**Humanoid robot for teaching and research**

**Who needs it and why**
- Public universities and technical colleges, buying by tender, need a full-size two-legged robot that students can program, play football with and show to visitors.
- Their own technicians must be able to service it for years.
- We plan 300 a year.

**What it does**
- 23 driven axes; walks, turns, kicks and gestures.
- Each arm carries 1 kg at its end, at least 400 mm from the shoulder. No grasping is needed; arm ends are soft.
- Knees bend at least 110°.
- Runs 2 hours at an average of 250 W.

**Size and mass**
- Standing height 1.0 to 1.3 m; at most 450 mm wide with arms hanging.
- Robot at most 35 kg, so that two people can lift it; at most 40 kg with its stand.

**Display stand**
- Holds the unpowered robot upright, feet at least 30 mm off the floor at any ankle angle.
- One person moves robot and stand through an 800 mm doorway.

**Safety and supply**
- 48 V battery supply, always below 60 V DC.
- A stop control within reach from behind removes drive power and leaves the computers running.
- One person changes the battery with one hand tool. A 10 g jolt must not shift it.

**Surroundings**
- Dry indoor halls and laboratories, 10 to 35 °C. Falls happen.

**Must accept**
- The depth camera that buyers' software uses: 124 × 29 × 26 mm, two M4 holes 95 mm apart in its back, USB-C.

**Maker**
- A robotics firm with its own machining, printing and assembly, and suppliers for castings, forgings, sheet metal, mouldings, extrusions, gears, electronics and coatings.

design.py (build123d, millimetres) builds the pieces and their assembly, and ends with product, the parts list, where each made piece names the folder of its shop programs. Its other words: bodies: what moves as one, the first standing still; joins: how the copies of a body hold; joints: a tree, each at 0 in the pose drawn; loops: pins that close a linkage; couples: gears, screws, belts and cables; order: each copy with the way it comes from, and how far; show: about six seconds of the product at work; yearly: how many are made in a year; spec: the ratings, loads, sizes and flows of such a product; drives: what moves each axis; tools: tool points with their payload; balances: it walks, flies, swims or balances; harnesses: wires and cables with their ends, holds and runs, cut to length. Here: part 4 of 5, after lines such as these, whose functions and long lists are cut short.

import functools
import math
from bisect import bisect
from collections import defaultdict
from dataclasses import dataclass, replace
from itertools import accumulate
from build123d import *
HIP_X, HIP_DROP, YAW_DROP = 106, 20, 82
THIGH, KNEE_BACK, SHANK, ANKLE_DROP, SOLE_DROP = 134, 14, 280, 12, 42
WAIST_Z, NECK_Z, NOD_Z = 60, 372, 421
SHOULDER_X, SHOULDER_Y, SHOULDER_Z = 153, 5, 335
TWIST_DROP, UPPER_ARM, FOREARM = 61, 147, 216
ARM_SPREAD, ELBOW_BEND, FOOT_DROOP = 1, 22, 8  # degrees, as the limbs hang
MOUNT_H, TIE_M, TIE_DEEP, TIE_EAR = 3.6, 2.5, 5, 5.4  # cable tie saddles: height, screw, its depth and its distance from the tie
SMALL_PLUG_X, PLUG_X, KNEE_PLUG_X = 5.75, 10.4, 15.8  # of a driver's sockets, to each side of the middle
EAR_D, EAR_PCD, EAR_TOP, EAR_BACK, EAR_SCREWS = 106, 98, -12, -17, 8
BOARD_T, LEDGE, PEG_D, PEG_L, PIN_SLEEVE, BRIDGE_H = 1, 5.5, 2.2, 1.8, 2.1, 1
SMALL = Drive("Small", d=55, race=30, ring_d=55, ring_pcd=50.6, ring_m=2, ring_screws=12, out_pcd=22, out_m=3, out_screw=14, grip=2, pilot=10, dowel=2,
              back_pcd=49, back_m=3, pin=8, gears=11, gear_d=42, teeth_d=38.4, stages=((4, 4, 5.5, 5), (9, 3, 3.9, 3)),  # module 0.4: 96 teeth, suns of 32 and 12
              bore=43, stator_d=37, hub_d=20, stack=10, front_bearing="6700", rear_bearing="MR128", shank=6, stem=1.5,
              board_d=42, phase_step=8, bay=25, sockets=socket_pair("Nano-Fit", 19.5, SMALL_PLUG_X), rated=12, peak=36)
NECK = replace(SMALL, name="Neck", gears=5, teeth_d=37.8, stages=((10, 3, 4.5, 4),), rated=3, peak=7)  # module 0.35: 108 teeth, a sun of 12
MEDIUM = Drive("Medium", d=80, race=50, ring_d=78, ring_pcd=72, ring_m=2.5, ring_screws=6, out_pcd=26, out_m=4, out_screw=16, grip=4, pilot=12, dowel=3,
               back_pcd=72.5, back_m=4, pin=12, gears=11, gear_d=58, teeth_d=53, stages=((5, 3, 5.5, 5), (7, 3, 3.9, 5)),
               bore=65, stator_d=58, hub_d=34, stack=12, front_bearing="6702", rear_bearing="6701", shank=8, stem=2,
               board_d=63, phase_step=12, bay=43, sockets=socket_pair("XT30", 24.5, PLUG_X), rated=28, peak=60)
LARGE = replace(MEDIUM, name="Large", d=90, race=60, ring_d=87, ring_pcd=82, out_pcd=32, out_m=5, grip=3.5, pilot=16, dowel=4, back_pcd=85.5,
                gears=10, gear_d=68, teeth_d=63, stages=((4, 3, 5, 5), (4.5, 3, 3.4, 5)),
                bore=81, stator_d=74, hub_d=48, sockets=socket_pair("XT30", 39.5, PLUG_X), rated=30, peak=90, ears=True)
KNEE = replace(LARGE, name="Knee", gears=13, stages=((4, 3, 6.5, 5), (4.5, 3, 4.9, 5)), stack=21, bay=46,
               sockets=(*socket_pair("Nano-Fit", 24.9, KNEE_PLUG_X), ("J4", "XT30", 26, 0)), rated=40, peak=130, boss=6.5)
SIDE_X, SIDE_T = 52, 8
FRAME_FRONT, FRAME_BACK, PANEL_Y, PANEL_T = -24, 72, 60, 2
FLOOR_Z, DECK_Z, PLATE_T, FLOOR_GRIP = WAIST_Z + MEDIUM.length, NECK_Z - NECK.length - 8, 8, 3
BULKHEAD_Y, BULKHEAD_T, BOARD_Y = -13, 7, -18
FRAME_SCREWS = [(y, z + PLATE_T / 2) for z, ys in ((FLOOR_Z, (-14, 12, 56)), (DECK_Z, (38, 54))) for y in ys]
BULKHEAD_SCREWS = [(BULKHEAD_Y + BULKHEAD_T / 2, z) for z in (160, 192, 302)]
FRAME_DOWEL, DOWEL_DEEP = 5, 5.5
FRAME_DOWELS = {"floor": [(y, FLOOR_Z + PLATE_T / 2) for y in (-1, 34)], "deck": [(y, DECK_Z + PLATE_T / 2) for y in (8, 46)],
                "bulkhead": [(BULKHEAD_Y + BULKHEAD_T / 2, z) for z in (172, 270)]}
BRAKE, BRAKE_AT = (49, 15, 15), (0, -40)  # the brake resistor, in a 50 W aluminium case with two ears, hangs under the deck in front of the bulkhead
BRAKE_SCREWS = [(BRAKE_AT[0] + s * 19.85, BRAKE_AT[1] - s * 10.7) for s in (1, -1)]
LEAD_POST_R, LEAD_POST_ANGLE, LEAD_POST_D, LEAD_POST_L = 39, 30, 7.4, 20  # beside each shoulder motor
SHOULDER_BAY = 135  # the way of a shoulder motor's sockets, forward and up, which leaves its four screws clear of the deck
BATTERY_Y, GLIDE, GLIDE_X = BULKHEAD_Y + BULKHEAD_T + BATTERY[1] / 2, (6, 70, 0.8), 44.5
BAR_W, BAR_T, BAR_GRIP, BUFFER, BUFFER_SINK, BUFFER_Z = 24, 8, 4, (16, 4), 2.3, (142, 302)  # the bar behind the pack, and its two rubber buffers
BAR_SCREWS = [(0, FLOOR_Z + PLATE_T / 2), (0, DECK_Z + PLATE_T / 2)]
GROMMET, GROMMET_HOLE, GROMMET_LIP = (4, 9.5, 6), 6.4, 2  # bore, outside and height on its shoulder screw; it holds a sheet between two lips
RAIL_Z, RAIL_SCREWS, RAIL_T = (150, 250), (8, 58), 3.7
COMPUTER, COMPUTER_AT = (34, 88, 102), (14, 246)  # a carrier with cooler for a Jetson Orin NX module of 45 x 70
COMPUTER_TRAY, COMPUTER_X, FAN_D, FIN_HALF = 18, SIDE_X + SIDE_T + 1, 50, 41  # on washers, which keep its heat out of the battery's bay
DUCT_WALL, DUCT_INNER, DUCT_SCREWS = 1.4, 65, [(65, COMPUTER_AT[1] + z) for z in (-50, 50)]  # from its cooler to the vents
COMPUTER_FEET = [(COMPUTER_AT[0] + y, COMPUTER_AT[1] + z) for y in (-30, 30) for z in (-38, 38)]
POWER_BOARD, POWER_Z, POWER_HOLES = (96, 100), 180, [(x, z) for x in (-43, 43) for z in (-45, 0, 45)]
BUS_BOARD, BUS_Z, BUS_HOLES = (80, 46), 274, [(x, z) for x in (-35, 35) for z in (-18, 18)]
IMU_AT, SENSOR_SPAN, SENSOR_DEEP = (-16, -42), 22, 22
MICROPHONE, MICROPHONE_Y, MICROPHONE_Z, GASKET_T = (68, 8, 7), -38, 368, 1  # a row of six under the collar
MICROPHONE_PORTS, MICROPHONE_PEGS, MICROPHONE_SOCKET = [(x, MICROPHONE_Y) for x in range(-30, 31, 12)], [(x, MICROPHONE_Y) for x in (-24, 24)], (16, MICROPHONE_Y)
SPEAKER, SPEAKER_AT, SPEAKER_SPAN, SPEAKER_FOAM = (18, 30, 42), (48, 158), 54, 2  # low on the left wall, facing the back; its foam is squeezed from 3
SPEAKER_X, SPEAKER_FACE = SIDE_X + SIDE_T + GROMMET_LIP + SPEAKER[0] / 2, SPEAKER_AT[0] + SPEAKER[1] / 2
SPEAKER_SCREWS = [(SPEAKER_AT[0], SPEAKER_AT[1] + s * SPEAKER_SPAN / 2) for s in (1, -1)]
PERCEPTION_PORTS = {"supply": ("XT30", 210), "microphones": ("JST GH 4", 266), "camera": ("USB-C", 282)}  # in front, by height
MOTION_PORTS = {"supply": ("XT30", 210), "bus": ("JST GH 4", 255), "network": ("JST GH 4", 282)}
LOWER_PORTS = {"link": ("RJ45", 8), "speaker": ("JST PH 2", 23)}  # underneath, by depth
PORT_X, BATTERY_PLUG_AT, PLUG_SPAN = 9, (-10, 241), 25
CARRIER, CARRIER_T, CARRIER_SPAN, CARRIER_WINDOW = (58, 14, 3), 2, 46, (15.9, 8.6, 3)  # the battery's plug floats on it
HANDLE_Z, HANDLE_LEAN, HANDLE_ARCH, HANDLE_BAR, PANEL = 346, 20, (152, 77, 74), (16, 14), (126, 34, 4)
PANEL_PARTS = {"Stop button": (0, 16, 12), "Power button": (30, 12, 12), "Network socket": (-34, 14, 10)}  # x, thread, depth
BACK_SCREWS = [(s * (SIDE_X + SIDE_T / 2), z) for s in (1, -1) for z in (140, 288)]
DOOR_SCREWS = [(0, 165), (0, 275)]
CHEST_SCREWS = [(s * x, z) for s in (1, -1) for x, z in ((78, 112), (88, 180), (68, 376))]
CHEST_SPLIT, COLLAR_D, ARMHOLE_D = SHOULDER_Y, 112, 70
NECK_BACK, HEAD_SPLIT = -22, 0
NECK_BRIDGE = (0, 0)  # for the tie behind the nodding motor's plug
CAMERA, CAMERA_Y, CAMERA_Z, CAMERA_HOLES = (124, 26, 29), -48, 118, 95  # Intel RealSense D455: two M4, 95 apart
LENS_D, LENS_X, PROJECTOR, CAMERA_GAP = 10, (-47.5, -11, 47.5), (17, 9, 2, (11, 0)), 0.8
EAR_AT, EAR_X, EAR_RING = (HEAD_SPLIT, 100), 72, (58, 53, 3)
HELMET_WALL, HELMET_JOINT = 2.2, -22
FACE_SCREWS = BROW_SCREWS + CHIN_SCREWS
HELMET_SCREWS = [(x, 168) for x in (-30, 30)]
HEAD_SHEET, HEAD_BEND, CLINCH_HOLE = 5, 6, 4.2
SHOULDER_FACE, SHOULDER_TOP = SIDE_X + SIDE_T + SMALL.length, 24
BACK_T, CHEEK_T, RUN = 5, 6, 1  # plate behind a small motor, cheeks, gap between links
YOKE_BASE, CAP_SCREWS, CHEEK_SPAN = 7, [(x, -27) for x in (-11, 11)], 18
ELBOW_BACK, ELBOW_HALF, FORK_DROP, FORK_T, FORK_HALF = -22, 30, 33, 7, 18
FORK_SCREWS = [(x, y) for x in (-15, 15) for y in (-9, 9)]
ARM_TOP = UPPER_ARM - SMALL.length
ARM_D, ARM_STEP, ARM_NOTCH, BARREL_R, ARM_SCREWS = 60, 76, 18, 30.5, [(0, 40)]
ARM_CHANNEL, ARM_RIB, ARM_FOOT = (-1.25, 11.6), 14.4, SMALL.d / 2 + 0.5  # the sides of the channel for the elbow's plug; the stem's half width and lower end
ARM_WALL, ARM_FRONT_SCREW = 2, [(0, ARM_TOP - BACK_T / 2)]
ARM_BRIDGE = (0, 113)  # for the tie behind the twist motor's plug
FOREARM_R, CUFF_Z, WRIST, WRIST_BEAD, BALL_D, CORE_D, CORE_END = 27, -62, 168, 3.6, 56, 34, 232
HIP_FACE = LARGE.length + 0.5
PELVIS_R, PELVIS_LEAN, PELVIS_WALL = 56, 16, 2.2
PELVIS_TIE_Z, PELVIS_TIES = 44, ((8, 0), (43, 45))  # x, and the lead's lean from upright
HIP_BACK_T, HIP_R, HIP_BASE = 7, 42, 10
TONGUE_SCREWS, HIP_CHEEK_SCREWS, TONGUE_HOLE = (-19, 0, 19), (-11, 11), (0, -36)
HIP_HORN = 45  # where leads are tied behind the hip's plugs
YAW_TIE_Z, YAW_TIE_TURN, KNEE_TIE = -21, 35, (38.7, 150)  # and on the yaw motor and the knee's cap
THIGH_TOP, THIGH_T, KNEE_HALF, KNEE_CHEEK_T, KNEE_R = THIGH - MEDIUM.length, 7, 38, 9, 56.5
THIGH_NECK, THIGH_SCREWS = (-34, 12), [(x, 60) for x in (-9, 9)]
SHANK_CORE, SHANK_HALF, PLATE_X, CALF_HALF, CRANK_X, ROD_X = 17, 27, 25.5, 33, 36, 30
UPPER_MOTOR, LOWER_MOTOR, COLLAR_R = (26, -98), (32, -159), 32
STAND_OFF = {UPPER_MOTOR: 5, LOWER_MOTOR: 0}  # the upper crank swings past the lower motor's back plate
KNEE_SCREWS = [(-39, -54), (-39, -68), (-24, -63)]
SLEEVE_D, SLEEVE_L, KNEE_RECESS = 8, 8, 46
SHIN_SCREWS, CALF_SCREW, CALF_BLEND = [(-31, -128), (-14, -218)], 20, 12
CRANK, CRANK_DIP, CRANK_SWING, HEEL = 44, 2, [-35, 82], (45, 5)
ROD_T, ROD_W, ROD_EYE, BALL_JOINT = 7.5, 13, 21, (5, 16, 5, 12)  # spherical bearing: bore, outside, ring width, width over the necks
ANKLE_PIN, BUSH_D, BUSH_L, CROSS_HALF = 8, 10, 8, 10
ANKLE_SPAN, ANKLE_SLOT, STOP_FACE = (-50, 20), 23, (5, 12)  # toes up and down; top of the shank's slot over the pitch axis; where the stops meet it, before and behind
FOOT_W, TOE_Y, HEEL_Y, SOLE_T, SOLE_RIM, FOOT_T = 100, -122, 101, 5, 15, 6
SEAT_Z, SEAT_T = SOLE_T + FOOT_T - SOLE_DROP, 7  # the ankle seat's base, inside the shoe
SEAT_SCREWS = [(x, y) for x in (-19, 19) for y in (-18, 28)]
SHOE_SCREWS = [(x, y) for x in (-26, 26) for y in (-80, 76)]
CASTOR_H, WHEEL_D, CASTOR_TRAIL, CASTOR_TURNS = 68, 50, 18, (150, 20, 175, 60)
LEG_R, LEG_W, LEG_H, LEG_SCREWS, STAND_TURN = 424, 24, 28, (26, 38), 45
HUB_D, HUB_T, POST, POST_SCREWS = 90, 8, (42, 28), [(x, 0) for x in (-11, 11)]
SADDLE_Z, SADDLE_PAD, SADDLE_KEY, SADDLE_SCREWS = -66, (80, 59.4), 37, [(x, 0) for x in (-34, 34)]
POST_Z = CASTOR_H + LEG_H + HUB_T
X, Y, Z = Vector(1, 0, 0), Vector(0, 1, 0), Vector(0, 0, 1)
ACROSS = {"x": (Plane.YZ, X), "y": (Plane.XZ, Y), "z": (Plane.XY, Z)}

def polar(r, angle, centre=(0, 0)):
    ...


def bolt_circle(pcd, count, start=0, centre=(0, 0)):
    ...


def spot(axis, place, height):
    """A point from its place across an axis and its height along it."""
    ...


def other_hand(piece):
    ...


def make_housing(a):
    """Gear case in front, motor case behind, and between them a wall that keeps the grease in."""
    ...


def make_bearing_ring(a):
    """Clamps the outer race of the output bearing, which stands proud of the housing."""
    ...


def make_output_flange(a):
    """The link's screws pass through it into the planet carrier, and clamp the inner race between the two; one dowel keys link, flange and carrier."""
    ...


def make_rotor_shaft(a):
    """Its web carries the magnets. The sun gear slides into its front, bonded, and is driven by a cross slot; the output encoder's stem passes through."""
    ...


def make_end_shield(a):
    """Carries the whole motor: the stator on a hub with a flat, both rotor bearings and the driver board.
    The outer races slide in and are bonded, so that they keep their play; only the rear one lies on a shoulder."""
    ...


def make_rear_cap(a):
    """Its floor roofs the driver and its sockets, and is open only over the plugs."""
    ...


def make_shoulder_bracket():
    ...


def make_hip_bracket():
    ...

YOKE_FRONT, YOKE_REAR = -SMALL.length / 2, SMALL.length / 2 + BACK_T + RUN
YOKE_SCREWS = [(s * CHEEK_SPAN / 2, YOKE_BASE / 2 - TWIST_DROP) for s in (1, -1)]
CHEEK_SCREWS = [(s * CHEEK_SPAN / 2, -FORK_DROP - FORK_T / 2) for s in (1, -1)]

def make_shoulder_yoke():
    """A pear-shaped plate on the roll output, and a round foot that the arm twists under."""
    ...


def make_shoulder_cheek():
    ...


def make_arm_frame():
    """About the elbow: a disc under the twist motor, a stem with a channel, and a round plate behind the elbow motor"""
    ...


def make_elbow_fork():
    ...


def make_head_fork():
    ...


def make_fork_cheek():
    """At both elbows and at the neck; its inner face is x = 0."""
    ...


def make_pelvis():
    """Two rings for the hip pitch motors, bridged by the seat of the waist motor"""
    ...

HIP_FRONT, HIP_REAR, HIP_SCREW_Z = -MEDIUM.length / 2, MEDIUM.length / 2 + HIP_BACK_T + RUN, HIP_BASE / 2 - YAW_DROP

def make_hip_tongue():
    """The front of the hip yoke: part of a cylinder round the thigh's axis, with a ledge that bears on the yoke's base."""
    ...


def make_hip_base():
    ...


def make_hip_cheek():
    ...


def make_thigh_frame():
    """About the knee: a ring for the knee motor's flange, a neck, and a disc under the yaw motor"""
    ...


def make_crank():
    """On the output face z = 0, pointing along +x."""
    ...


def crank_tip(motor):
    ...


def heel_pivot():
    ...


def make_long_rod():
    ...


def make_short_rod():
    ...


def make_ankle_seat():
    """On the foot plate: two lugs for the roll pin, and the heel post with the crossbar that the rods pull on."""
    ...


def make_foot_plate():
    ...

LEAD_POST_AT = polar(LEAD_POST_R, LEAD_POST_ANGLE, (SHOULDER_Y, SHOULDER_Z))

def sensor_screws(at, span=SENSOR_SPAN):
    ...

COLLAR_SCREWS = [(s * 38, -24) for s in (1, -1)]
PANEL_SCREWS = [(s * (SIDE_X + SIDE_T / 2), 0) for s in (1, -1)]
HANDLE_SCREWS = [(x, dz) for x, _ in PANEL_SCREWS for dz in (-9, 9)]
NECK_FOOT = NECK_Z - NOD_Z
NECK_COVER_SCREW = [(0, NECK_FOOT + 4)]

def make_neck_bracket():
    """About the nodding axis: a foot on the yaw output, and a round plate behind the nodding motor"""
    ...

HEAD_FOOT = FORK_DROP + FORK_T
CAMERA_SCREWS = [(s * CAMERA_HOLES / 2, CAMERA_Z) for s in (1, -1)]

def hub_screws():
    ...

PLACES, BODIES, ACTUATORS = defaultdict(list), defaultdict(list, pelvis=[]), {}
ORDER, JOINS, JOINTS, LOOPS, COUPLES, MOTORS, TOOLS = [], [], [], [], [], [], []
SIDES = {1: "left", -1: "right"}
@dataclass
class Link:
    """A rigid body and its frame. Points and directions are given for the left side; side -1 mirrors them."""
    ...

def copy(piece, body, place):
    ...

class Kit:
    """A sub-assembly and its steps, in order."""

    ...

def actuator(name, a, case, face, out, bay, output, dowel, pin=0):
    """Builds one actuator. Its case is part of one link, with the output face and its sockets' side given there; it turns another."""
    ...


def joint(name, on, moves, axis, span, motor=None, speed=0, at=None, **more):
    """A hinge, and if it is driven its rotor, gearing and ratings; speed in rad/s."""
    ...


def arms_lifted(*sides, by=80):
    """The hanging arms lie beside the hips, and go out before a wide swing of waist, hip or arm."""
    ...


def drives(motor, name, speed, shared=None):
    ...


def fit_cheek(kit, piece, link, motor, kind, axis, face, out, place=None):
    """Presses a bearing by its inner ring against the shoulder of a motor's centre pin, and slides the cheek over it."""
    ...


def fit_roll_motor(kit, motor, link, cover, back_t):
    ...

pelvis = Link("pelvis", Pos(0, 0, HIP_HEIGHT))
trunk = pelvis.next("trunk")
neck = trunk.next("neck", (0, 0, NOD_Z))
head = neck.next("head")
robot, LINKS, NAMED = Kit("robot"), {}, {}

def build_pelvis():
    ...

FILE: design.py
def dowelled(piece, name):
    """A plate of the trunk's frame, with the dowels in its edges."""
    kit = Kit(name)
    plate = kit.put(piece, trunk)
    for s in SIDES:
        kit.fasten(f"Dowel {FRAME_DOWEL}x10", trunk, "x", FRAME_DOWELS[name], s * (SIDE_X - DOWEL_DEEP), s, (plate, "press"))
    return kit


def float_on_grommets(kit, held, link, axis, places, face, out):
    """Buttons a grommet into each ear of a sub-assembly, and fits it on shoulder screws."""
    held.fasten("Grommet", link, axis, places, face, out)
    kit.fit(held, link, ACROSS[axis][1] * out)
    kit.fasten("Shoulder screw", link, axis, places, face + out * GROMMET[2], out)


def build_trunk():
    robot.fit(dowelled("Floor plate", "floor"), trunk)
    robot.on_back(MEDIUM, trunk, "z", (0, 0), FLOOR_Z, 1, FLOOR_GRIP)
    deck, top = dowelled("Deck plate", "deck"), DECK_Z + PLATE_T
    yaw = actuator("neck yaw", NECK, trunk, (0, 0, NECK_Z), Z, -X, neck, X, pin=8)
    joint("neck yaw", trunk, neck, Z, [-58, 58], yaw, 12.6)
    deck.fit(yaw, trunk)
    deck.on_back(NECK, trunk, "z", (0, 0), top, -1)
    NAMED["deck open"] = deck.last
    deck.put("Inertial unit", trunk, Z, trunk.at((*IMU_AT, top)))
    deck.fasten("Screw M2.5x8", trunk, "z", sensor_screws(IMU_AT), top + 2, 1)
    deck.put("Brake resistor", trunk, -Z, trunk.at((0, 0, DECK_Z)))
    deck.fasten("Screw M3x8", trunk, "z", BRAKE_SCREWS, DECK_Z - 2.5, -1)
    for s in SIDES:
        deck.put("Glide strip", trunk, -Z, trunk.at((s * GLIDE_X, BATTERY_Y, DECK_Z), -Z), join=("Deck plate-1", "glue"))
    for s, side in SIDES.items():
        half, wall = replace(trunk, side=s), Kit(f"{side} trunk wall")
        shoulder = LINKS[f"{side} shoulder"] = half.next(f"{side} shoulder", (SHOULDER_X, SHOULDER_Y, SHOULDER_Z))
        wall.put(half.handed("side plate"), half)
        motor = actuator(f"{side} shoulder pitch", SMALL, half, (SHOULDER_FACE, SHOULDER_Y, SHOULDER_Z), X, spot("x", polar(1, SHOULDER_BAY), 0), shoulder, Y, pin=8)
        joint(f"{side} shoulder pitch", half, shoulder, X, [-188, 68], motor, 18.8, after=arms_lifted(side, by=10))
        wall.fit(motor, half, X)
        wall.on_back(SMALL, half, "x", (SHOULDER_Y, SHOULDER_Z), SIDE_X + SIDE_T, -1, turn=SHOULDER_BAY + 45)
        wall.fasten("Nylon washer", half, "x", COMPUTER_FEET, SIDE_X + SIDE_T, 1)
        wall.put("Perception computer" if s > 0 else "Motion computer", half, X, half.next("trunk", (COMPUTER_X, 0, 0)).frame)
        wall.fasten("Screw M3x10", half, "x", COMPUTER_FEET, SIDE_X + SIDE_T - 4, -1)
        wall.put(half.handed("air duct"), half, X)
        wall.fasten("Screw M3x10", half, "x", DUCT_SCREWS, DUCT_INNER, 1)
        for z in RAIL_Z:
            wall.put("Battery rail", half, -X, half.at((SIDE_X, sum(RAIL_SCREWS) / 2, z), -X))
            wall.fasten("Screw M2x6", half, "x", [(y, z) for y in RAIL_SCREWS], SIDE_X - 1.4, -1)
        NAMED[f"{side} lead post"] = wall.put("Lead post", half, X, half.at((SIDE_X + SIDE_T, *LEAD_POST_AT), X))
        wall.fasten("Cover screw 13", half, "x", [LEAD_POST_AT], SIDE_X + SIDE_T - 4, -1)
        if s > 0:
            voice = Kit("speaker")
            box = voice.put("Speaker", trunk)
            voice.put("Speaker gasket", trunk, Y, join=(box, "glue"))
            float_on_grommets(wall, voice, trunk, "x", SPEAKER_SCREWS, SIDE_X + SIDE_T, 1)
        robot.fit(wall, half, X)
        robot.fasten("Screw M4x12", half, "x", [p for p in FRAME_SCREWS if p[1] < DECK_Z], SIDE_X + 3.5, 1)
        if s > 0:
            robot.fit(dowelled("Bulkhead", "bulkhead"), trunk, -X)
        robot.fasten("Screw M3x10", half, "x", BULKHEAD_SCREWS, SIDE_X + 4, 1)
        if s > 0:
            robot.fit(deck, trunk, -X)
        robot.fasten("Screw M4x12", half, "x", [p for p in FRAME_SCREWS if p[1] > DECK_Z], SIDE_X + 3.5, 1)
    for piece, z, places in (("Power board", POWER_Z, POWER_HOLES), ("Bus board", BUS_Z, BUS_HOLES)):
        robot.put(piece, trunk, -Y, trunk.at((0, BOARD_Y, z), -Y))
        robot.fasten("Screw M3x8", trunk, "y", [(x, z + dz) for x, dz in places], BOARD_Y - 1.6, -1)
    panel, face = Kit("switch panel"), PANEL_Y + PANEL_T
    panel.put("Switch panel", trunk, place=trunk.at((0, PANEL_Y, HANDLE_Z), Y))
    for piece, (x, d, _) in PANEL_PARTS.items():
        panel.put(piece, trunk, Y, trunk.at((x, face, HANDLE_Z), Y))
        panel.fasten(f"Panel nut M{d}", trunk, "y", [(x, HANDLE_Z)], PANEL_Y, -1)
    robot.fit(panel, trunk, Y)
    robot.fasten("Screw M3x8", trunk, "y", [(x, HANDLE_Z) for x, _ in PANEL_SCREWS], face, 1)


def build_head():
    robot.put("Neck bracket", neck)
    robot.on_output(NECK, neck, "z", (0, 0), NECK_FOOT, 1, 0)
    face, far = NECK_BACK + NECK.length, NECK_BACK - BACK_T - RUN
    nod = actuator("neck pitch", NECK, neck, (face, 0, 0), X, Y, head, -Z, pin=14)
    joint("neck pitch", neck, head, X, [-18, 47], nod, 12.6)
    robot.fit(nod, neck, X)
    robot.on_back(NECK, neck, "x", (0, 0), NECK_BACK, -1)
    for s, piece in ((-1, "Neck front cover"), (1, "Neck back cover")):
        robot.put(piece, neck, Y * s)
        robot.fasten("Screw M2.5x6", neck, "y", NECK_COVER_SCREW, s * 23.8, s)

    kit, inverted = Kit("head"), head.next("head", turn=(180, 0, 0))
    frame = kit.put("Head frame", head)
    kit.fasten("Clinch nut M3", head, "z", FORK_SCREWS, HEAD_FOOT + HEAD_SHEET, 1, (frame, "press"))
    kit.put("Head fork", inverted)
    kit.fasten("Screw M3x12", inverted, "z", FORK_SCREWS, -FORK_DROP - 3, 1)
    camera = [("Depth camera", 0), ("Depth camera glass", 0), ("Depth camera projector", 0), *(("Depth camera lens", x) for x in LENS_X)]
    kit.step([copy(piece, "head", head.at((x, CAMERA_Y, CAMERA_Z))) for piece, x in camera], -Y)
    kit.fasten("Screw M4x10", head, "y", CAMERA_SCREWS, CAMERA_Y + HEAD_SHEET, 1)
    robot.fit(kit, head, X)
    robot.on_output(NECK, inverted, "x", (0, 0), face, 1, 90)
    fit_cheek(robot, "Fork cheek", inverted, nod, "688", "x", far, -1, inverted.at((far, 0, 0)))
    robot.fasten("Screw M3x10", inverted, "x", CHEEK_SCREWS, far - 3, -1)
    TOOLS.append({"on": "Depth camera-1", "at": head.point((0, CAMERA_Y - CAMERA[1], CAMERA_Z)), "payload_kg": 0})


def build_arm(side):
    shoulder = LINKS[f"{side} shoulder"]
    yoke = LINKS[f"{side} shoulder yoke"] = shoulder.next(f"{side} shoulder yoke", turn=(0, -ARM_SPREAD, 0))
    upper = LINKS[f"{side} upper arm"] = yoke.next(f"{side} upper arm", (0, 0, -TWIST_DROP - UPPER_ARM))
    fore = upper.next(f"{side} forearm", turn=(-ELBOW_BEND, 0, 0))
    face, far = ELBOW_BACK + SMALL.length, -ELBOW_HALF - RUN
    roll = actuator(f"{side} shoulder roll", SMALL, shoulder, (0, YOKE_FRONT, 0), -Y, Z, yoke, Z, pin=14)
    twist = actuator(f"{side} arm twist", SMALL, upper, (0, 0, UPPER_ARM), Z, Y, yoke, Y, pin=8)
    elbow = actuator(f"{side} elbow", SMALL, upper, (face, 0, 0), X, Z, fore, Z, pin=17)
    joint(f"{side} shoulder roll", shoulder, yoke, -Y, [-4 - ARM_SPREAD, 178 - ARM_SPREAD], roll, 18.8)
    joint(f"{side} arm twist", yoke, upper, Z, [-128, 128], twist, 18.8, after=arms_lifted(side, by=20))
    joint(f"{side} elbow", upper, fore, -X, [-ELBOW_BEND, 120 - ELBOW_BEND], elbow, 18.8, after=arms_lifted(side, by=10))

    robot.put(shoulder.handed("shoulder bracket"), shoulder, X)
    robot.on_output(SMALL, shoulder, "x", (0, 0), SHOULDER_FACE - SHOULDER_X, 1, 0)
    fit_roll_motor(robot, roll, shoulder, "shoulder cover", BACK_T)

    hand = Kit(f"{side} forearm")
    tube = hand.put("Forearm", fore)
    cuff = hand.put("Forearm cuff", fore, join=(tube, "glue"))
    hand.fasten("Insert M3", fore, "z", FORK_SCREWS, -FORK_DROP - FORK_T, 1, (cuff, "press"))
    hand.fasten("Insert M4", fore, "z", [(0, 0)], -CORE_END, -1, (tube, "press"))
    TOOLS.append({"on": hand.put("Ball end", fore, -Z, travel=80), "at": fore.point((0, 0, -FOREARM)), "payload_kg": 1})
    hand.fasten("Screw M4x10", fore, "z", [(0, 0)], -CORE_END - 4, -1)
    hand.put("Elbow fork", fore, Z, fore.at())
    hand.fasten("Screw M3x10", fore, "z", FORK_SCREWS, -FORK_DROP - 3, 1)

    arm = Kit(f"{side} arm")
    arm.put("Arm frame", upper, place=upper.at())
    arm.fit(twist, upper)
    arm.on_back(SMALL, upper, "z", (0, 0), ARM_TOP, -1, BACK_T)
    arm.fit(elbow, upper, X)
    arm.on_back(SMALL, upper, "x", (0, 0), ELBOW_BACK, -1)
    NAMED[f"{side} arm open"] = arm.last
    arm.put("Arm front cover", upper, -Y)
    arm.fasten("Screw M2.5x8", upper, "y", ARM_FRONT_SCREW, -ARM_NOTCH - 3, -1)
    arm.fit(hand, fore, X)
    arm.on_output(SMALL, fore, "x", (0, 0), face, 1, 90)
    fit_cheek(arm, "Fork cheek", fore, elbow, "688", "x", far, -1, fore.at((far, 0, 0)))
    arm.fasten("Screw M3x10", fore, "x", CHEEK_SCREWS, far - 3, -1)
    arm.put("Shoulder yoke", yoke)
    arm.on_output(SMALL, yoke, "z", (0, 0), -TWIST_DROP, 1, 90)

    robot.fit(arm, yoke, -Y)
    robot.on_output(SMALL, yoke, "y", (0, 0), YOKE_FRONT, -1, 90)
    robot.put("Shoulder cap", yoke, -Y)
    robot.fasten("Screw M2.5x6", yoke, "y", CAP_SCREWS, YOKE_FRONT - CHEEK_T - 0.5, -1)
    fit_cheek(robot, "Shoulder cheek", yoke, roll, "688", "y", YOKE_REAR, 1)
    robot.fasten("Screw M3x10", yoke, "y", YOKE_SCREWS, YOKE_REAR + 3, 1)


def build_foot(side, cross, foot):
    block, kit = Kit(f"{side} ankle cross"), Kit(f"{side} foot")
    name = block.put("Ankle cross", cross)
    for s in (1, -1):
        block.fasten("Ankle bush", cross, "x", [(0, 0)], s * CROSS_HALF, s, (name, "press"))
        block.fasten("Ankle bush", cross, "y", [(0, -ANKLE_DROP)], s * CROSS_HALF, s, (name, "press"))
    plate = kit.put("Foot plate", foot)
    kit.put("Ankle seat", foot)
    kit.fasten("Screw M4x12", foot, "z", SEAT_SCREWS, SEAT_Z + SEAT_T, 1)
    kit.fit(block, foot)
    kit.put("Ankle pin", foot, -Y, foot.at((0, -SHANK_CORE, -ANKLE_DROP), -Y))
    kit.fasten("Button screw M5x8", foot, "y", [(0, -ANKLE_DROP)], SHANK_CORE, 1)
    kit.put("Sole", foot, -Z, join=(plate, "glue"))
    kit.put("Shoe", foot)
    kit.fasten("Cover screw 13", foot, "z", SHOE_SCREWS, SEAT_Z - FOOT_T, -1)
    return kit


def build_shank(side, shank):
    cross = shank.next(f"{side} ankle cross", (0, 0, -SHANK), (FOOT_DROOP, 0, 0))
    foot, kit = cross.next(f"{side} foot"), Kit(f"{side} shank")
    joint(f"{side} ankle pitch", shank, cross, X, [end - FOOT_DROOP for end in ANKLE_SPAN], at=cross.point())
    joint(f"{side} ankle roll", cross, foot, -Y, [-25, 25], at=cross.point((0, 0, -ANKLE_DROP)))
    strut = kit.put(shank.handed("shank"), shank)
    kit.fasten("Knee sleeve", shank, "x", KNEE_SCREWS, SHANK_HALF - SLEEVE_L / 2, 1, (strut, "press"))
    kit.put("Shin guard", shank, -Y)
    for s in (1, -1):
        kit.fasten("Button screw M3x8", shank, "x", SHIN_SCREWS, s * (SHANK_CORE + 2), s)
    kit.fit(build_foot(side, cross, foot), foot, -Z)
    kit.put("Ankle pin", shank, X, shank.at((SHANK_CORE, 0, -SHANK), X))
    kit.fasten("Button screw M5x8", shank, "x", [(0, -SHANK)], -SHANK_CORE, -1)
    for s, which, centre, piece in ((1, "upper", UPPER_MOTOR, "Long ankle rod"), (-1, "lower", LOWER_MOTOR, "Short ankle rod")):
        name, tip, along = f"{side} {which} ankle crank", crank_tip(centre), spot("x", polar(1, 180 + CRANK_DIP), 0)
        crank, rod = shank.next(name), shank.next(f"{side} {which} rod")
        face, eye_x = s * (CRANK_X + STAND_OFF[centre]), s * (ROD_X + STAND_OFF[centre])
        motor = actuator(name, SMALL, shank, spot("x", centre, face), X * s, Y, crank, along, pin=8)
        joint(name, shank, crank, X, CRANK_SWING, motor)
        axis, other = (f"{side} ankle pitch", f"{side} ankle roll")[::s]
        drives(motor, axis, 18.8 if s > 0 else 12.4, other)  # a differential: together the cranks pitch the foot, opposed they roll it
        kit.fit(motor, shank, X * s)
        kit.on_back(SMALL, shank, "x", centre, face - s * SMALL.length, -s)

        top, bottom, linkage = spot("x", tip, eye_x), spot("x", heel_pivot(), s * ROD_X), Kit(f"{side} {which} linkage")
        across = (bottom - top).cross(X).cross(bottom - top).normalized()
        bar = linkage.put(piece, rod, place=shank.at(top, across * shank.side, bottom - top))
        for body, eye in ((crank.body, top), (foot.body, bottom)):
            linkage.bearing("Ball joint", shank.at(eye, X), (body, None), (rod.body, bar), shank.way(across * shank.side), shank.at(eye, across, bottom - top))
        linkage.put("Crank", crank, X * s, shank.at(spot("x", centre, face), X * s, along))
        linkage.fasten("Button screw M5x20", crank, "x", [tip], eye_x - s * BALL_JOINT[3] / 2, -s)
        kit.fit(linkage, shank, X * s)
        kit.on_output(SMALL, crank, "x", centre, face, s, 180 + CRANK_DIP)
        kit.fasten("Button screw M5x20", foot, "x", [HEEL], s * CRANK_X, s)
        JOINTS.append({"name": rod.body, "type": "ball", "on": crank.body, "moves": rod.body, "at": shank.point(top), "axis": X,
                       "range": {"tilt": [-25, 25], "lean": [-25, 25], "turn": [-100, 50]}})
        LOOPS.append({"type": "ball", "between": [rod.body, foot.body], "at": shank.point(bottom), "axis": X})
    kit.put(shank.handed("outer knee cheek"), shank, X)
    kit.fasten("Screw M5x30", shank, "x", KNEE_SCREWS, SHANK_HALF + 15, 1)
    return kit


def build_leg(side):
    hip = LINKS[f"{side} hip"]
    yoke = LINKS[f"{side} hip yoke"] = hip.next(f"{side} hip yoke")
    thigh = LINKS[f"{side} thigh"] = yoke.next(f"{side} thigh", (0, KNEE_BACK, -YAW_DROP - THIGH))
    shank = LINKS[f"{side} shank"] = thigh.next(f"{side} shank")
    roll = actuator(f"{side} hip roll", MEDIUM, hip, (0, HIP_FRONT, 0), -Y, Z, yoke, Z, pin=17)
    yaw = actuator(f"{side} hip yaw", MEDIUM, thigh, (0, -KNEE_BACK, THIGH), Z, Y, yoke, Y, pin=10)
    knee = actuator(f"{side} knee", KNEE, thigh, (KNEE_HALF, 0, 0), X, Z, shank, Z, pin=15)
    joint(f"{side} hip roll", hip, yoke, -Y, [-21, 88], roll, 7.8, after=arms_lifted(side))
    joint(f"{side} hip yaw", yoke, thigh, Z, [-58, 58], yaw, 7.8)
    joint(f"{side} knee", thigh, shank, X, [0, 123], knee, 11.7)

    robot.put(hip.handed("hip bracket"), hip, X)
    robot.on_output(LARGE, hip, "x", (0, HIP_DROP), HIP_FACE - HIP_X, 1, 0)
    fit_roll_motor(robot, roll, hip, "hip cover", HIP_BACK_T)

    leg = Kit(f"{side} leg")
    leg.put(thigh.handed("thigh frame"), thigh)
    leg.fit(yaw, thigh)
    leg.on_back(MEDIUM, thigh, "z", (0, -KNEE_BACK), THIGH_TOP, -1, THIGH_T)
    leg.fit(knee, thigh, X)
    leg.fasten("Screw M4x16", thigh, "x", bolt_circle(EAR_PCD, EAR_SCREWS, 22.5), KNEE_HALF + EAR_TOP, 1)
    NAMED[f"{side} knee tie"] = tie(thigh, "knee", kit=leg)
    NAMED[f"{side} thigh open"] = leg.last
    leg.put("Thigh front cover", thigh, -Y)
    leg.fasten("Screw M3x10", thigh, "y", THIGH_SCREWS, THIGH_NECK[0] - 3.5, -1)
    leg.fit(build_shank(side, shank), shank, X, 120)
    leg.on_output(KNEE, shank, "x", (0, 0), KNEE_HALF, 1, 90)
    fit_cheek(leg, shank.handed("inner knee cheek"), shank, knee, "6801", "x", -KNEE_HALF, -1)
    leg.fasten("Screw M5x25", shank, "x", KNEE_SCREWS, -SHANK_HALF - 15, -1)
    leg.put("Hip yoke base", yoke)
    leg.on_output(MEDIUM, yoke, "z", (0, 0), -YAW_DROP, 1, 90)
    leg.put("Hip tongue", yoke, -Y)
    leg.fasten("Screw M4x12", yoke, "y", [(x, HIP_SCREW_Z) for x in TONGUE_SCREWS], HIP_FRONT - 5, -1)

    robot.fit(leg, yoke, -Y)
    robot.on_output(MEDIUM, yoke, "y", (0, 0), HIP_FRONT, -1, 90)
    fit_cheek(robot, "Hip cheek", yoke, roll, "6901", "y", HIP_REAR, 1)
    robot.fasten("Screw M4x12", yoke, "y", [(x, HIP_SCREW_Z) for x in HIP_CHEEK_SCREWS], HIP_REAR + 3, 1)


def close_covers():
    for side in SIDES.values():
        thigh, shank = (LINKS[f"{side} {name}"] for name in ("thigh", "shank"))
        robot.put("Thigh back cover", thigh, Y, travel=70)
        robot.fasten("Screw M3x10", thigh, "y", THIGH_SCREWS, THIGH_NECK[1] + 3.5, 1)
        robot.put(shank.handed("calf cover"), shank, Y)
        for s, (y, z) in ((-1, UPPER_MOTOR), (1, LOWER_MOTOR)):
            robot.fasten("Button screw M3x8", shank, "x", [(y + 4, z - CALF_SCREW)], s * (PLATE_X + 3.5), s)
    fit_collar()
    mask = Kit("face")
    face = mask.put("Face shell", head)
    mask.put("Visor", head, Y, travel=90, join=(face, "glue"))
    robot.fit(mask, head, -Y)
    robot.fasten("Cover screw 13", head, "y", FACE_SCREWS, CAMERA_Y + HEAD_SHEET, 1)
    back = robot.put("Head back shell", head, Y, travel=90)
    robot.fasten("Cover screw 9.5", head, "y", HELMET_SCREWS, HELMET_JOINT + 3, 1)
    for s in SIDES:
        place = head.at((s * EAR_X, *EAR_AT), X * s)
        robot.put("Ear ring", head, X * s, place)
        cap = robot.put("Ear cap", head, X * s, place)
        JOINS.extend([cap, shell, "snap"] for shell in (face, back))
    robot.put("Back cover", trunk, Y, travel=110)
    robot.fasten("Screw M3x10", trunk, "y", BACK_SCREWS, FRAME_BACK + 3.5, 1)
    robot.put("Chest cover", trunk, -Y, travel=110)
    robot.fasten("Cover screw 9.5", trunk, "y", CHEST_SCREWS, CHEST_SPLIT + 3, 1)
    robot.put("Handle", trunk, Y, trunk.at((0, PANEL_Y + PANEL_T, HANDLE_Z)))
    robot.fasten("Screw M4x20", trunk, "y", [(x, HANDLE_Z + z) for x, z in HANDLE_SCREWS], PANEL_Y + PANEL_T + 10, 1)
    door = Kit("battery door")
    bar = door.put("Battery bar", trunk)
    door.fasten("Battery buffer", trunk, "y", [(0, z) for z in BUFFER_Z], FRAME_BACK + BUFFER_SINK, -1, (bar, "glue"))
    door.put("Battery door", trunk, Y)
    door.fasten("Screw M3x10", trunk, "y", DOOR_SCREWS, FRAME_BACK + BAR_T + 3, 1)
    robot.fit(door, trunk, Y)
    robot.fasten("Screw M4x12", trunk, "y", BAR_SCREWS, FRAME_BACK + BAR_GRIP, 1)


def build_stand():
    stand, floor = Kit("stand"), Link("pelvis", Location())
    stand.put("Stand hub", floor, place=Pos(0, 0, POST_Z - HUB_T))
    for k, turn in enumerate(CASTOR_TURNS):
        stand.put("Stand leg", floor, -Z, Pos(0, 0, CASTOR_H) * Rot(0, 0, STAND_TURN + 90 * k))
        castor = floor.next(f"castor wheels {k + 1}", (*polar(LEG_R, STAND_TURN + 90 * k), 0), (0, 0, turn))
        stand.step([copy("Castor hood", floor.body, castor.frame), copy("Castor wheels", castor.body, castor.frame)], -Z)
        JOINTS.append({"name": castor.body, "type": "hinge", "on": floor.body, "moves": castor.body, "at": castor.point((CASTOR_TRAIL, 0, WHEEL_D / 2)), "axis": castor.way(Y)})
    stand.fasten("Screw M5x16", floor, "z", hub_screws(), POST_Z - HUB_T + 3, 1)
    stand.put("Stand post", floor, Z, Pos(0, 0, POST_Z))
    stand.fasten("Screw M6x20", floor, "z", POST_SCREWS, POST_Z - HUB_T, -1)
    stand.put("Saddle", pelvis)
    stand.fasten("Screw M6x20", pelvis, "z", POST_SCREWS, SADDLE_Z + 3.5, 1)
    return stand


# ================================================================ wiring
HARNESSES = []
# power wire, CAN wire, steady amps, half the bundle. In silicone, AWG16 bears 21 A (behind a fuse of 15), AWG20 12 A (behind 10) and AWG22 9 A (behind 3).
# Under a braid, too, the two CAN wires are a twisted pair
HEAVY, LIGHT, FINE = ("AWG16", "AWG26", 12, 2.8), ("AWG20", "AWG26", 8, 2.3), ("AWG22", "AWG26", 2, 2.1)
GOLD_CONTACTS = {"amps": 8}  # Nano-Fit's gold-plated terminals on AWG20, with two poles of the four loaded


def screwed_at(screw, up, along):
    return Vector(screw) - along.normalized() * TIE_EAR, up, along.normalized()


# screwed saddles, each in its link's frame: the place under the tie, the way up, and the way to the screw, along which the lead lies
TIES = {"computer link": ((SIDE_X + SIDE_T, -19, 149), X, Y), "panel": ((SIDE_X, 5, 352), -X, Y), "floor": ((46, 16, FLOOR_Z), -Z, Y), "brake": ((45, BULKHEAD_Y, 252), -Y, Z),
        "low edge": ((SIDE_X + SIDE_T / 2, FRAME_FRONT, 240), -Y, Z), "high edge": ((SIDE_X + SIDE_T / 2, FRAME_FRONT, 288), -Y, Z),
        "deck edge": ((-SIDE_X, -33, DECK_Z), -X, Z), "deck": ((45, 0, DECK_Z + PLATE_T), Z, -Y), "nod": ((-40, 22, DECK_Z + PLATE_T), Z, Y),
        "head": ((0, 10, HEAD_FOOT + HEAD_SHEET), Z, -Y), "shoulder": ((-22, 2, SHOULDER_TOP), Z, -X), "shoulder back": ((-26, YOKE_REAR - RUN, 8), Y, -Z),
        "shoulder cheek": screwed_at((0, YOKE_REAR + CHEEK_T, -18), Y, -X - Z), "hip cheek": screwed_at((0, HIP_REAR + 7, -27), Y, -X - 2 * Z),
        "yaw": screwed_at((*polar(MEDIUM.d / 2, 90 - YAW_TIE_TURN, (0, -KNEE_BACK)), THIGH + YAW_TIE_Z), Vector(*polar(1, 90 - YAW_TIE_TURN)), Z),
        "knee": screwed_at((KNEE_HALF - KNEE.length, *polar(*KNEE_TIE)), -X, spot("x", polar(1, 68), 0)), "shank": ((-PLATE_X, 2, -92), -X, (Y - Z).normalized())}


def on_board(board, ref):
    return {"board": board, "ref": ref, "keyed": "each lead reaches only its own socket"}


def power(ref):
    return on_board("Power board-1", ref)


def driver(name, socket):
    """Sockets 1 and 2 of a driver are alike, so the right side takes them the other way round; a knee's inlet, 4, lies between them."""
    motor, ref = ACTUATORS[name], f"J{3 - socket if name.startswith('right') and socket < 3 else socket}"
    kind, *_ = motor.spare.pop(ref)
    return {**on_board(motor.board, ref), "out": motor.bay, **(GOLD_CONTACTS if kind == "Nano-Fit" else {})}

def blank_spare_sockets():
    for motor in ACTUATORS.values():
        for kind, x, y in motor.spare.values():
            motor.put(f"{kind} blank", motor.on_board, X, motor.on_board.at((x, y, BOARD_T)), 30, (motor.board, "glue"))


def on_unit(unit, kind, link, at, out=-Y):
    return {"on": f"{unit}-1", "by": kind, "at": link.point(at), "out": link.way(out), "row": X, "keyed": "labelled"}


def computer(side, name):
    unit, ports = ("Perception computer", PERCEPTION_PORTS) if side > 0 else ("Motion computer", MOTION_PORTS)
    x, (kind, at) = side * (COMPUTER_X + PORT_X), (ports | LOWER_PORTS)[name]
    if name in ports:
        return on_unit(unit, kind, trunk, (x, COMPUTER_AT[0] - COMPUTER[1] / 2, at))
    return on_unit(unit, kind, trunk, (x, at, COMPUTER_AT[1] - COMPUTER[2] / 2), -Z)


def tied(link, piece, at, along):
    return {"tie": piece, "at": link.point(at), "along": link.way(along)}


def bridged(link, cover, at, face, along, size=LIGHT):
    """Ties the lead to the loop on the back of a cover."""
    return tied(link, cover, spot("y", at, face + MOUNT_H + size[-1]), along)


def tie(link, name, size=LIGHT, kit=robot):
    """Screws a saddle to its link, and ties the lead to it."""
    at, up, along = (Vector(v) for v in TIES[name])
    mount = kit.put("Tie mount", link, up, link.at(at, up, along), 8)
    kit.put("Button screw M2.5x5", link, up, link.at(at + up + along * TIE_EAR, up, along), 8)
    return tied(link, mount, at + up * (MOUNT_H + size[-1]), along)


def led(link, *points):
    return [link.point(p) for p in points]


def harness(name, start, end, *runs, after=None, **conductors):
    """A lead between two ends. Each run is (cover, free length, points..., the hold that it reaches); the last reaches the end."""
    holds = {f"hold {k}": run[-1] for k, run in enumerate(runs[:-1], 1)}
    stops = ["a", *holds, "b"]
    ways = [{"via": [a, length, *(p for p in rest if isinstance(p, Vector)), b], **({"cover": cover} if cover else {})}
            for a, b, (cover, length, *rest) in zip(stops, stops[1:], runs)]
    HARNESSES.append({"name": name.capitalize(), "after": after or robot.last, "ends": {"a": start, "b": end}, "holds": holds, "runs": ways, **conductors})


def pin_to_pin(*wires):
    return [[net, f"a.{k}", f"b.{k}", kind, amps] for k, (net, kind, amps) in enumerate(wires, 1)]


def chain(size, fused=None, bus=""):
    """48 V and CAN, from the driver before or from an outlet with a fused net of its own."""
    heavy, fine, amps, _ = size
    plus, (high, low) = f"{fused}>+48V" if fused else "+48V", (f"CAN{line}{bus}>CAN{line}" if bus else f"CAN{line}" for line in "HL")
    return pin_to_pin((plus, f"{heavy} red silicone", amps), ("GND", f"{heavy} black silicone", amps), (high, f"{fine} grey silicone", 0.1), (low, f"{fine} blue silicone", 0.1))


def signals(*nets):
    return pin_to_pin(*((net, f"AWG28 {('red', 'white', 'green', 'black')[k % 4]} PTFE", 0.2) for k, net in enumerate(nets)))


def wire_trunk():
    x, z = BATTERY_PLUG_AT
    bus, sensors = functools.partial(on_board, "Bus board-1"), IMU_AT[1] - SENSOR_DEEP / 2
    plug = Kit("battery plug")
    plug.put("Plug carrier", trunk, place=trunk.at((x, BULKHEAD_Y - GROMMET_LIP, z), -Y))
    plug.put("Battery plug", trunk, Y, trunk.at((x, BULKHEAD_Y, z), -Y))
    plug.fasten("Screw M2.5x6", trunk, "y", sensor_screws(BATTERY_PLUG_AT, PLUG_SPAN), BULKHEAD_Y - GROMMET_LIP - CARRIER_T, -1)
    float_on_grommets(robot, plug, trunk, "y", sensor_screws(BATTERY_PLUG_AT, CARRIER_SPAN), BULKHEAD_Y, -1)
    harness("bus lead", power("J8"), bus("J1"), (None, 50, *led(trunk, (11, -40, 240))), wires=signals(*(f"CAN{line}{name}" for name in "ABCDE" for line in "HL"), "HALT", "LIVE"))
    harness("brake lead", {**on_unit("Brake resistor", "lead", trunk, (BRAKE[0] / 2, BRAKE_AT[1], DECK_Z - BRAKE[2] / 2), X), "row": Y, "pitch": 4}, power("J12"),
            ("twisted", 75, *led(trunk, (43, -36, 294)), tie(trunk, "brake")),
            ("twisted", 130, *led(trunk, (28, -44, 205), (36, -52, 165))), wires=pin_to_pin(("BRAKE", "AWG20 white silicone", 2.7), ("DUMP", "AWG20 white silicone", 2.7)))
    harness("waist lead", power("J4"), driver("waist", 1), ("twisted", 51, *led(trunk, (0, -54, 126))), wires=chain(HEAVY, "OUT4", "E"))
    for k, (s, side) in enumerate(SIDES.items(), 1):
        harness(f"{side} computer supply", power(f"J{8 + k}"), computer(s, "supply"), (None, 47, *led(trunk, (s * 55, -55, 209))),
                wires=pin_to_pin(("GND", "AWG20 black silicone", 3.2), (f"+19V_{k}", "AWG20 red silicone", 3.2)))
    ties = [tie(replace(trunk, side=s), "computer link") for s in SIDES]
    harness("computer link", computer(1, "link"), computer(-1, "link"), (None, 41, ties[0]), (None, 180, *led(trunk, (40, -52, 162), (-40, -52, 162)), ties[1]), (None, 41),
            cables=[{"kind": "slim Cat6", "d": 3.6, "from": "a", "to": "b", "amps": 0.1}])
    harness("bus board link", bus("J2"), computer(-1, "bus"), ("twisted", 65, *led(trunk, (-52, -50, 262))), wires=signals("+5V", "DM", "DP", "GND"))
    harness("inertial lead", bus("J3"), on_unit("Inertial unit", "JST GH 4", trunk, (IMU_AT[0], sensors, DECK_Z + PLATE_T + 5)),
            ("twisted", 80, *led(trunk, (-22, -54, 293), (-19, -69, 312))), wires=signals("+5V", "IMU_TX", "IMU_RX", "GND"))
    harness("speaker lead", computer(1, "speaker"), on_unit("Speaker", "JST PH 2", trunk, (SPEAKER_X, SPEAKER_FACE - SPEAKER[1], SPEAKER_AT[1])),
            ("twisted", 45, *led(trunk, (71, 19, 170))), wires=pin_to_pin(("SPK+", "AWG26 red PTFE", 0.5), ("SPK-", "AWG26 black PTFE", 0.5)))
    stop, wake, network = ((x, PANEL_Y + PANEL_T - depth, HANDLE_Z) for x, _, depth in PANEL_PARTS.values())
    harness("network lead", {**on_unit("Network socket", "lead", trunk, network), "pitch": 1.5}, computer(-1, "network"),
            ("twisted", 55, tie(replace(trunk, side=-1), "panel")), ("twisted", 125, *led(trunk, (-49, -26, 350), (-64, -52, 305))),
            wires=signals("TX+", "TX-", "RX+", "RX-"))
    fork, edge = tie(trunk, "panel"), tie(trunk, "low edge")
    HARNESSES.append({"name": "Button leads", "after": robot.last, "holds": {"fork": fork, "edge": edge},
                      "ends": {"board": power("J11"), "stop": {**on_unit("Stop button", "solder", trunk, stop), "pitch": 3},
                               "wake": {**on_unit("Power button", "solder", trunk, wake), "pitch": 2.5}},
                      "runs": [{"via": ["board", 63, *led(trunk, (54, -36, 198)), "edge", 150, *led(trunk, (57, -40, 285), (55, -34, 335)), "fork"], "cover": "twisted"},
                               ["fork", 75, *led(trunk, (24, 30, 348)), "stop"], ["fork", 55, "wake"]],
                      "wires": [[net, start, end, f"AWG26 {colour} PTFE", 0.1] for net, start, end, colour in (
                          ("STOP", "board.1", "stop.1", "red"), ("ARMED", "stop.2", "wake.3", "yellow"), ("GND", "board.2", "wake.4", "black"),
                          ("WAKE", "board.3", "wake.1", "white"), ("ON", "board.4", "wake.2", "green"), ("HALT", "board.5", "stop.3", "blue"), ("GND", "board.6", "stop.4", "black"))]})


def fit_collar():
    kit = Kit("collar")
    collar = kit.put("Collar", trunk)
    gasket = kit.put("Microphone gasket", trunk, -Z, join=(collar, "glue"))
    kit.put("Microphone array", trunk, -Z, join=(gasket, "glue"))
    robot.fit(kit, trunk, -Y)
    robot.fasten("Screw M3x10", trunk, "z", COLLAR_SCREWS, DECK_Z + PLATE_T + 4, 1, travel=90)
    socket = on_unit("Microphone array", "JST GH 4", trunk, (*MICROPHONE_SOCKET, MICROPHONE_Z - GASKET_T - MICROPHONE[2]), -Z)
    harness("microphone lead", computer(1, "microphones"), socket, ("twisted", 145, *led(trunk, (56, -58, 278), (26, -68, 322))), wires=signals("+5V", "MIC_DM", "MIC_DP", "GND"))


def wire_head():
    harness("neck lead", {**power("J7"), "after": robot.last}, driver("neck yaw", 2),
            ("twisted", 130, *led(trunk, (-22, -50, 234)), {**tie(trunk, "deck edge", FINE), "after": robot.last}),
            ("twisted", 64, *led(trunk, (-50, -27, 331), (-45, -10, 328))), after=NAMED["deck open"], wires=chain(FINE, "OUT7", "E"))
    harness("nod lead", driver("neck yaw", 1), {**driver("neck pitch", 1), "after": robot.last},
            ("twisted", 29, *led(trunk, (-38, 8, 327)), {**tie(trunk, "nod", FINE), "after": robot.last}),
            ("braid", 144, *led(trunk, (-32, 42, 340), (-8, 42, 374), (16, 42, 404)), {**bridged(neck, "Neck back cover-1", NECK_BRIDGE, BARREL_R, X, FINE), "after": robot.last}),
            ("braid", 25), after=NAMED["deck open"], wires=chain(FINE))
    harness("camera lead", on_unit("Depth camera", "USB-C", head, (0, CAMERA_Y, CAMERA_Z), Y), {**computer(1, "camera"), "exit": Z},  # an angled plug
            (None, 125, *led(head, (0, -4, 104), (0, -16, 76), (0, -22, 56)), tie(head, "head")),
            (None, 270, *led(trunk, (6, 56, 440), (16, 48, 384), (38, 32, 338)), tie(trunk, "deck")),
            (None, 80, *led(trunk, (47, -32, 328), (56, -48, 322))), cables=[{"kind": "black USB robot cable", "d": 3.2, "from": "a", "to": "b", "amps": 0.7}])


def wire_arm(side):
    shoulder, yoke, upper = (LINKS[f"{side} {name}"] for name in ("shoulder", "shoulder yoke", "upper arm"))
    pitch, roll, twist, elbow = (f"{side} {name}" for name in ("shoulder pitch", "shoulder roll", "arm twist", "elbow"))
    half, (outlet, bus) = replace(trunk, side=shoulder.side), (5, "C") if side == "left" else (6, "D")
    round_motor = lambda x, r, angle: (x, *polar(r, angle, (SHOULDER_Y, SHOULDER_Z)))
    harness(f"{pitch} lead", power(f"J{outlet}") | GOLD_CONTACTS, driver(pitch, 2),
            ("twisted", 90, *led(half, (38, -46, 236)), tie(half, "high edge")),
            ("twisted", 90, *led(half, (63, -38, 325), (64, -35, 352))), wires=chain(LIGHT, f"OUT{outlet}", bus))
    harness(f"{roll} lead", driver(pitch, 1), driver(roll, 1),
            ("twisted", 75, *led(half, round_motor(64, 38, 105), round_motor(63, 34, 60)),
             tied(half, NAMED[f"{side} lead post"], round_motor(SIDE_X + SIDE_T + LEAD_POST_L - 3, LEAD_POST_R - LEAD_POST_D / 2 - LIGHT[-1], LEAD_POST_ANGLE), X)),
            ("braid", 104, *led(half, round_motor(94, 33, 70), round_motor(108, 33, 120), round_motor(120, 33, 105)), tie(shoulder, "shoulder")),
            ("braid", 60, *led(shoulder, (-6, 6, 37), (4, 17, 43))), wires=chain(LIGHT))
    cover = robot.put("Arm back cover", upper, Y)
    robot.fasten("Cover screw 9.5", upper, "y", ARM_SCREWS, 3, 1)
    harness(f"{twist} lead", driver(roll, 2), driver(twist, 2),
            ("braid", 66, *led(shoulder, (-13, 25, 42), (-25, 33, 34)), tie(shoulder, "shoulder back")),
            ("braid", 120, *led(shoulder, (-22, 52, -10), (-8, 62, 8), (12, 52, 8)), tie(yoke, "shoulder cheek")),
            ("braid", 140, *led(yoke, (-14, 62, -45), (-4, 52, -70)), bridged(upper, cover, ARM_BRIDGE, ARM_D / 2, Z)), ("braid", 25), wires=chain(LIGHT))
    channel = upper.side * sum(ARM_CHANNEL) / 2  # the right arm's frame is turned round
    harness(f"{elbow} lead", driver(twist, 1), driver(elbow, 1 if side == "left" else 2), ("braid", 110, *led(upper, (4, 33, 87), (2, 20, 79), (-3, channel, 66), (-15, channel, 50))),
            after=NAMED[f"{side} arm open"], wires=chain(LIGHT))


def wire_leg(side):
    hip, yoke, thigh, shank = (LINKS[f"{side} {name}"] for name in ("hip", "hip yoke", "thigh", "shank"))
    pitch, roll, yaw, knee, upper, lower = (f"{side} {name}" for name in ("hip pitch", "hip roll", "hip yaw", "knee", "upper ankle crank", "lower ankle crank"))
    half, seat_half, (outlet, bus) = replace(trunk, side=hip.side), replace(pelvis, side=hip.side), (2, "A") if side == "left" else (3, "B")
    bare = NAMED[f"{side} thigh open"]
    out, upward = spot("x", polar(1, PELVIS_LEAN), 0), spot("x", polar(1, PELVIS_LEAN + 90), 0)
    over_slots = out * (PELVIS_R + HEAVY[-1]) + upward * ((PELVIS_TIE_Z - PELVIS_R * out.Z) / upward.Z)
    inner, outer = (tied(seat_half, "Pelvis back cover-1", X * x + over_slots, upward.rotate(Axis((0, 0, 0), out), lean)) for x, lean in PELVIS_TIES)
    into_hip, out_of_hip = (tied(hip, hip.handed("hip bracket-1"), (s * PLUG_X, MEDIUM.length / 2 - HEAVY[-1], HIP_HORN), Z) for s in (-1, 1))
    harness(f"{pitch} lead", power(f"J{outlet}"), driver(pitch, 2),
            ("twisted", 110, *led(half, (36, -54, 130), (46, -36, 112)), tie(half, "floor", HEAVY)),
            ("braid", 125, *led(half, (38, 52, 106), (14, 52, 80)), inner),
            ("braid", 51, *led(seat_half, (6, 64, 22))), wires=chain(HEAVY, f"OUT{outlet}", bus))
    harness(f"{roll} lead", driver(pitch, 1), driver(roll, 2),
            ("braid", 90, *led(seat_half, (14, 68, -4), (26, 62, 22)), outer),
            ("braid", 198, *led(seat_half, (72, 76, 62), (98, 62, 58)), into_hip), (None, 10), wires=chain(HEAVY))
    harness(f"{yaw} lead", driver(roll, 1), driver(yaw, 1),
            (None, 10, out_of_hip), ("braid", 145, *led(hip, (12, 42, 66), (18, 58, 30)), tie(yoke, "hip cheek", HEAVY)),
            ("braid", 132, *led(yoke, (-6, 68, -54), (22, 58, -80)), tie(thigh, "yaw", HEAVY)), (None, 42, *led(thigh, (16, 27, 82))), wires=chain(HEAVY))
    harness(f"{knee} lead", {**driver(yaw, 2), "exit": -Z}, driver(knee, 4),  # an angled plug
            ("twisted", 52, *led(thigh, (-16, 17, 68), (-23, 9, 59))), after=bare, wires=chain(HEAVY))
    gap = -KNEE_HALF + 3.8
    above, below = NAMED[f"{side} knee tie"], tie(shank, "shank")
    harness(f"{side} calf lead", driver(knee, 2), {**driver(upper, 2), "after": robot.last},
            ("braid", 65, *led(thigh, (-29, -20, 50), (-32, -30, 36)), above),
            ("braid", 174, *led(thigh, (gap, -43, -13), (gap, -42, -40), (gap, -2, -38), (gap, 10, -52), (gap, -4, -78)), {**below, "after": robot.last}),
            ("braid", 94, *led(shank, (-30, 30, -97), (-29, 52, -95), (-20, 61, -94))), after=bare, wires=chain(LIGHT, "CALF"))
    harness(f"{side} ankle lead", driver(upper, 1), driver(lower, 1), ("twisted", 86, *led(shank, (-9, 60, -111), (12, 64, -146))), wires=chain(LIGHT))


def connect_battery():
    """Only once every other lead but the microphones' is plugged in."""
    x, z = BATTERY_PLUG_AT
    robot.put("Battery", trunk, Y, trunk.at((0, BATTERY_Y, FLOOR_Z + PLATE_T)), 100)
    harness("battery lead", {**on_unit("Battery", "XT60", trunk, (x, BULKHEAD_Y - 6, z)), "drawn": "Battery plug-1"}, power("J1"), (None, 95, *led(trunk, (-6, -66, 224))),
            wires=pin_to_pin(("GND", "AWG12 black silicone", 20), ("BAT", "AWG12 red silicone", 20)))


build_pelvis()
for limb_side in SIDES.values():
    build_leg(limb_side)
build_trunk()
build_head()
for limb_side in SIDES.values():
    build_arm(limb_side)
wire_trunk()
wire_head()
for limb_side in SIDES.values():
    wire_arm(limb_side)
    wire_leg(limb_side)
blank_spare_sockets()
connect_battery()
close_covers()
display = Kit("display")
display.fit(build_stand(), pelvis)
display.fit(robot, pelvis, Z, 100)
display.fasten("Screw M6x20", pelvis, "z", SADDLE_SCREWS, SADDLE_Z, -1)


def copies(name, piece):
    return [place * piece for place in PLACES[name]]


if __name__ == "__main__":
    assembly = Compound(children=[
        *copies("Neck housing", make_housing(NECK)),  # Neck housing
        *copies("Small housing", make_housing(SMALL)),  # Small housing
        *copies("Medium housing", make_housing(MEDIUM)),  # Medium housing
        *copies("Large housing", make_housing(LARGE)),  # Large housing
        *copies("Knee housing", make_housing(KNEE)),  # Knee housing
        *copies("Small rear cap", make_rear_cap(SMALL)),  # Small rear cap
        *copies("Medium rear cap", make_rear_cap(MEDIUM)),  # Medium rear cap
        *copies("Large rear cap", make_rear_cap(LARGE)),  # Large rear cap
        *copies("Knee rear cap", make_rear_cap(KNEE)),  # Knee rear cap
        *copies("Small bearing ring", make_bearing_ring(SMALL)),  # Small bearing ring
        *copies("Medium bearing ring", make_bearing_ring(MEDIUM)),  # Medium bearing ring
        *copies("Small black bearing ring", make_bearing_ring(SMALL)),  # Small black bearing ring
        *copies("Medium black bearing ring", make_bearing_ring(MEDIUM)),  # Medium black bearing ring
        *copies("Large bearing ring", make_bearing_ring(LARGE)),  # Large bearing ring
        *copies("Long ankle rod", make_long_rod()),  # Long ankle rod
        *copies("Short ankle rod", make_short_rod()),  # Short ankle rod
        *copies("Small output flange", make_output_flange(SMALL)),  # Small output flange
        *copies("Medium output flange", make_output_flange(MEDIUM)),  # Medium output flange
        *copies("Large output flange", make_output_flange(LARGE)),  # Large output flange
        *copies("Foot plate", make_foot_plate()),  # Foot plate
        *copies("Small end shield", make_end_shield(SMALL)),  # Small end shield
        *copies("Medium end shield", make_end_shield(MEDIUM)),  # Medium end shield
        *copies("Large end shield", make_end_shield(LARGE)),  # Large end shield
        *copies("Knee end shield", make_end_shield(KNEE)),  # Knee end shield
        *copies("Small rotor shaft", make_rotor_shaft(SMALL)),  # Small rotor shaft
        *copies("Medium rotor shaft", make_rotor_shaft(MEDIUM)),  # Medium rotor shaft
        *copies("Large rotor shaft", make_rotor_shaft(LARGE)),  # Large rotor shaft
        *copies("Knee rotor shaft", make_rotor_shaft(KNEE)),  # Knee rotor shaft
        *copies("Pelvis", make_pelvis()),  # Pelvis
        *copies("Hip tongue", make_hip_tongue()),  # Hip tongue
        *copies("Hip yoke base", make_hip_base()),  # Hip yoke base
        *copies("Hip cheek", make_hip_cheek()),  # Hip cheek
        *copies("Crank", make_crank()),  # Crank
        *copies("Ankle seat", make_ankle_seat()),  # Ankle seat
        *copies("Shoulder yoke", make_shoulder_yoke()),  # Shoulder yoke
        *copies("Shoulder cheek", make_shoulder_cheek()),  # Shoulder cheek
        *copies("Arm frame", make_arm_frame()),  # Arm frame
        *copies("Elbow fork", make_elbow_fork()),  # Elbow fork
        *copies("Head fork", make_head_fork()),  # Head fork
        *copies("Fork cheek", make_fork_cheek()),  # Fork cheek
        *copies("Neck bracket", make_neck_bracket()),  # Neck bracket
        *copies("Left shoulder bracket", make_shoulder_bracket()),  # Left shoulder bracket
        *copies("Right shoulder bracket", other_hand(make_shoulder_bracket())),  # Right shoulder bracket
        *copies("Left hip bracket", make_hip_bracket()),  # Left hip bracket
        *copies("Right hip bracket", other_hand(make_hip_bracket())),  # Right hip bracket
        *copies("Left thigh frame", make_thigh_frame()),  # Left thigh frame
        *copies("Right thigh frame", other_hand(make_thigh_frame())),  # Right thigh frame
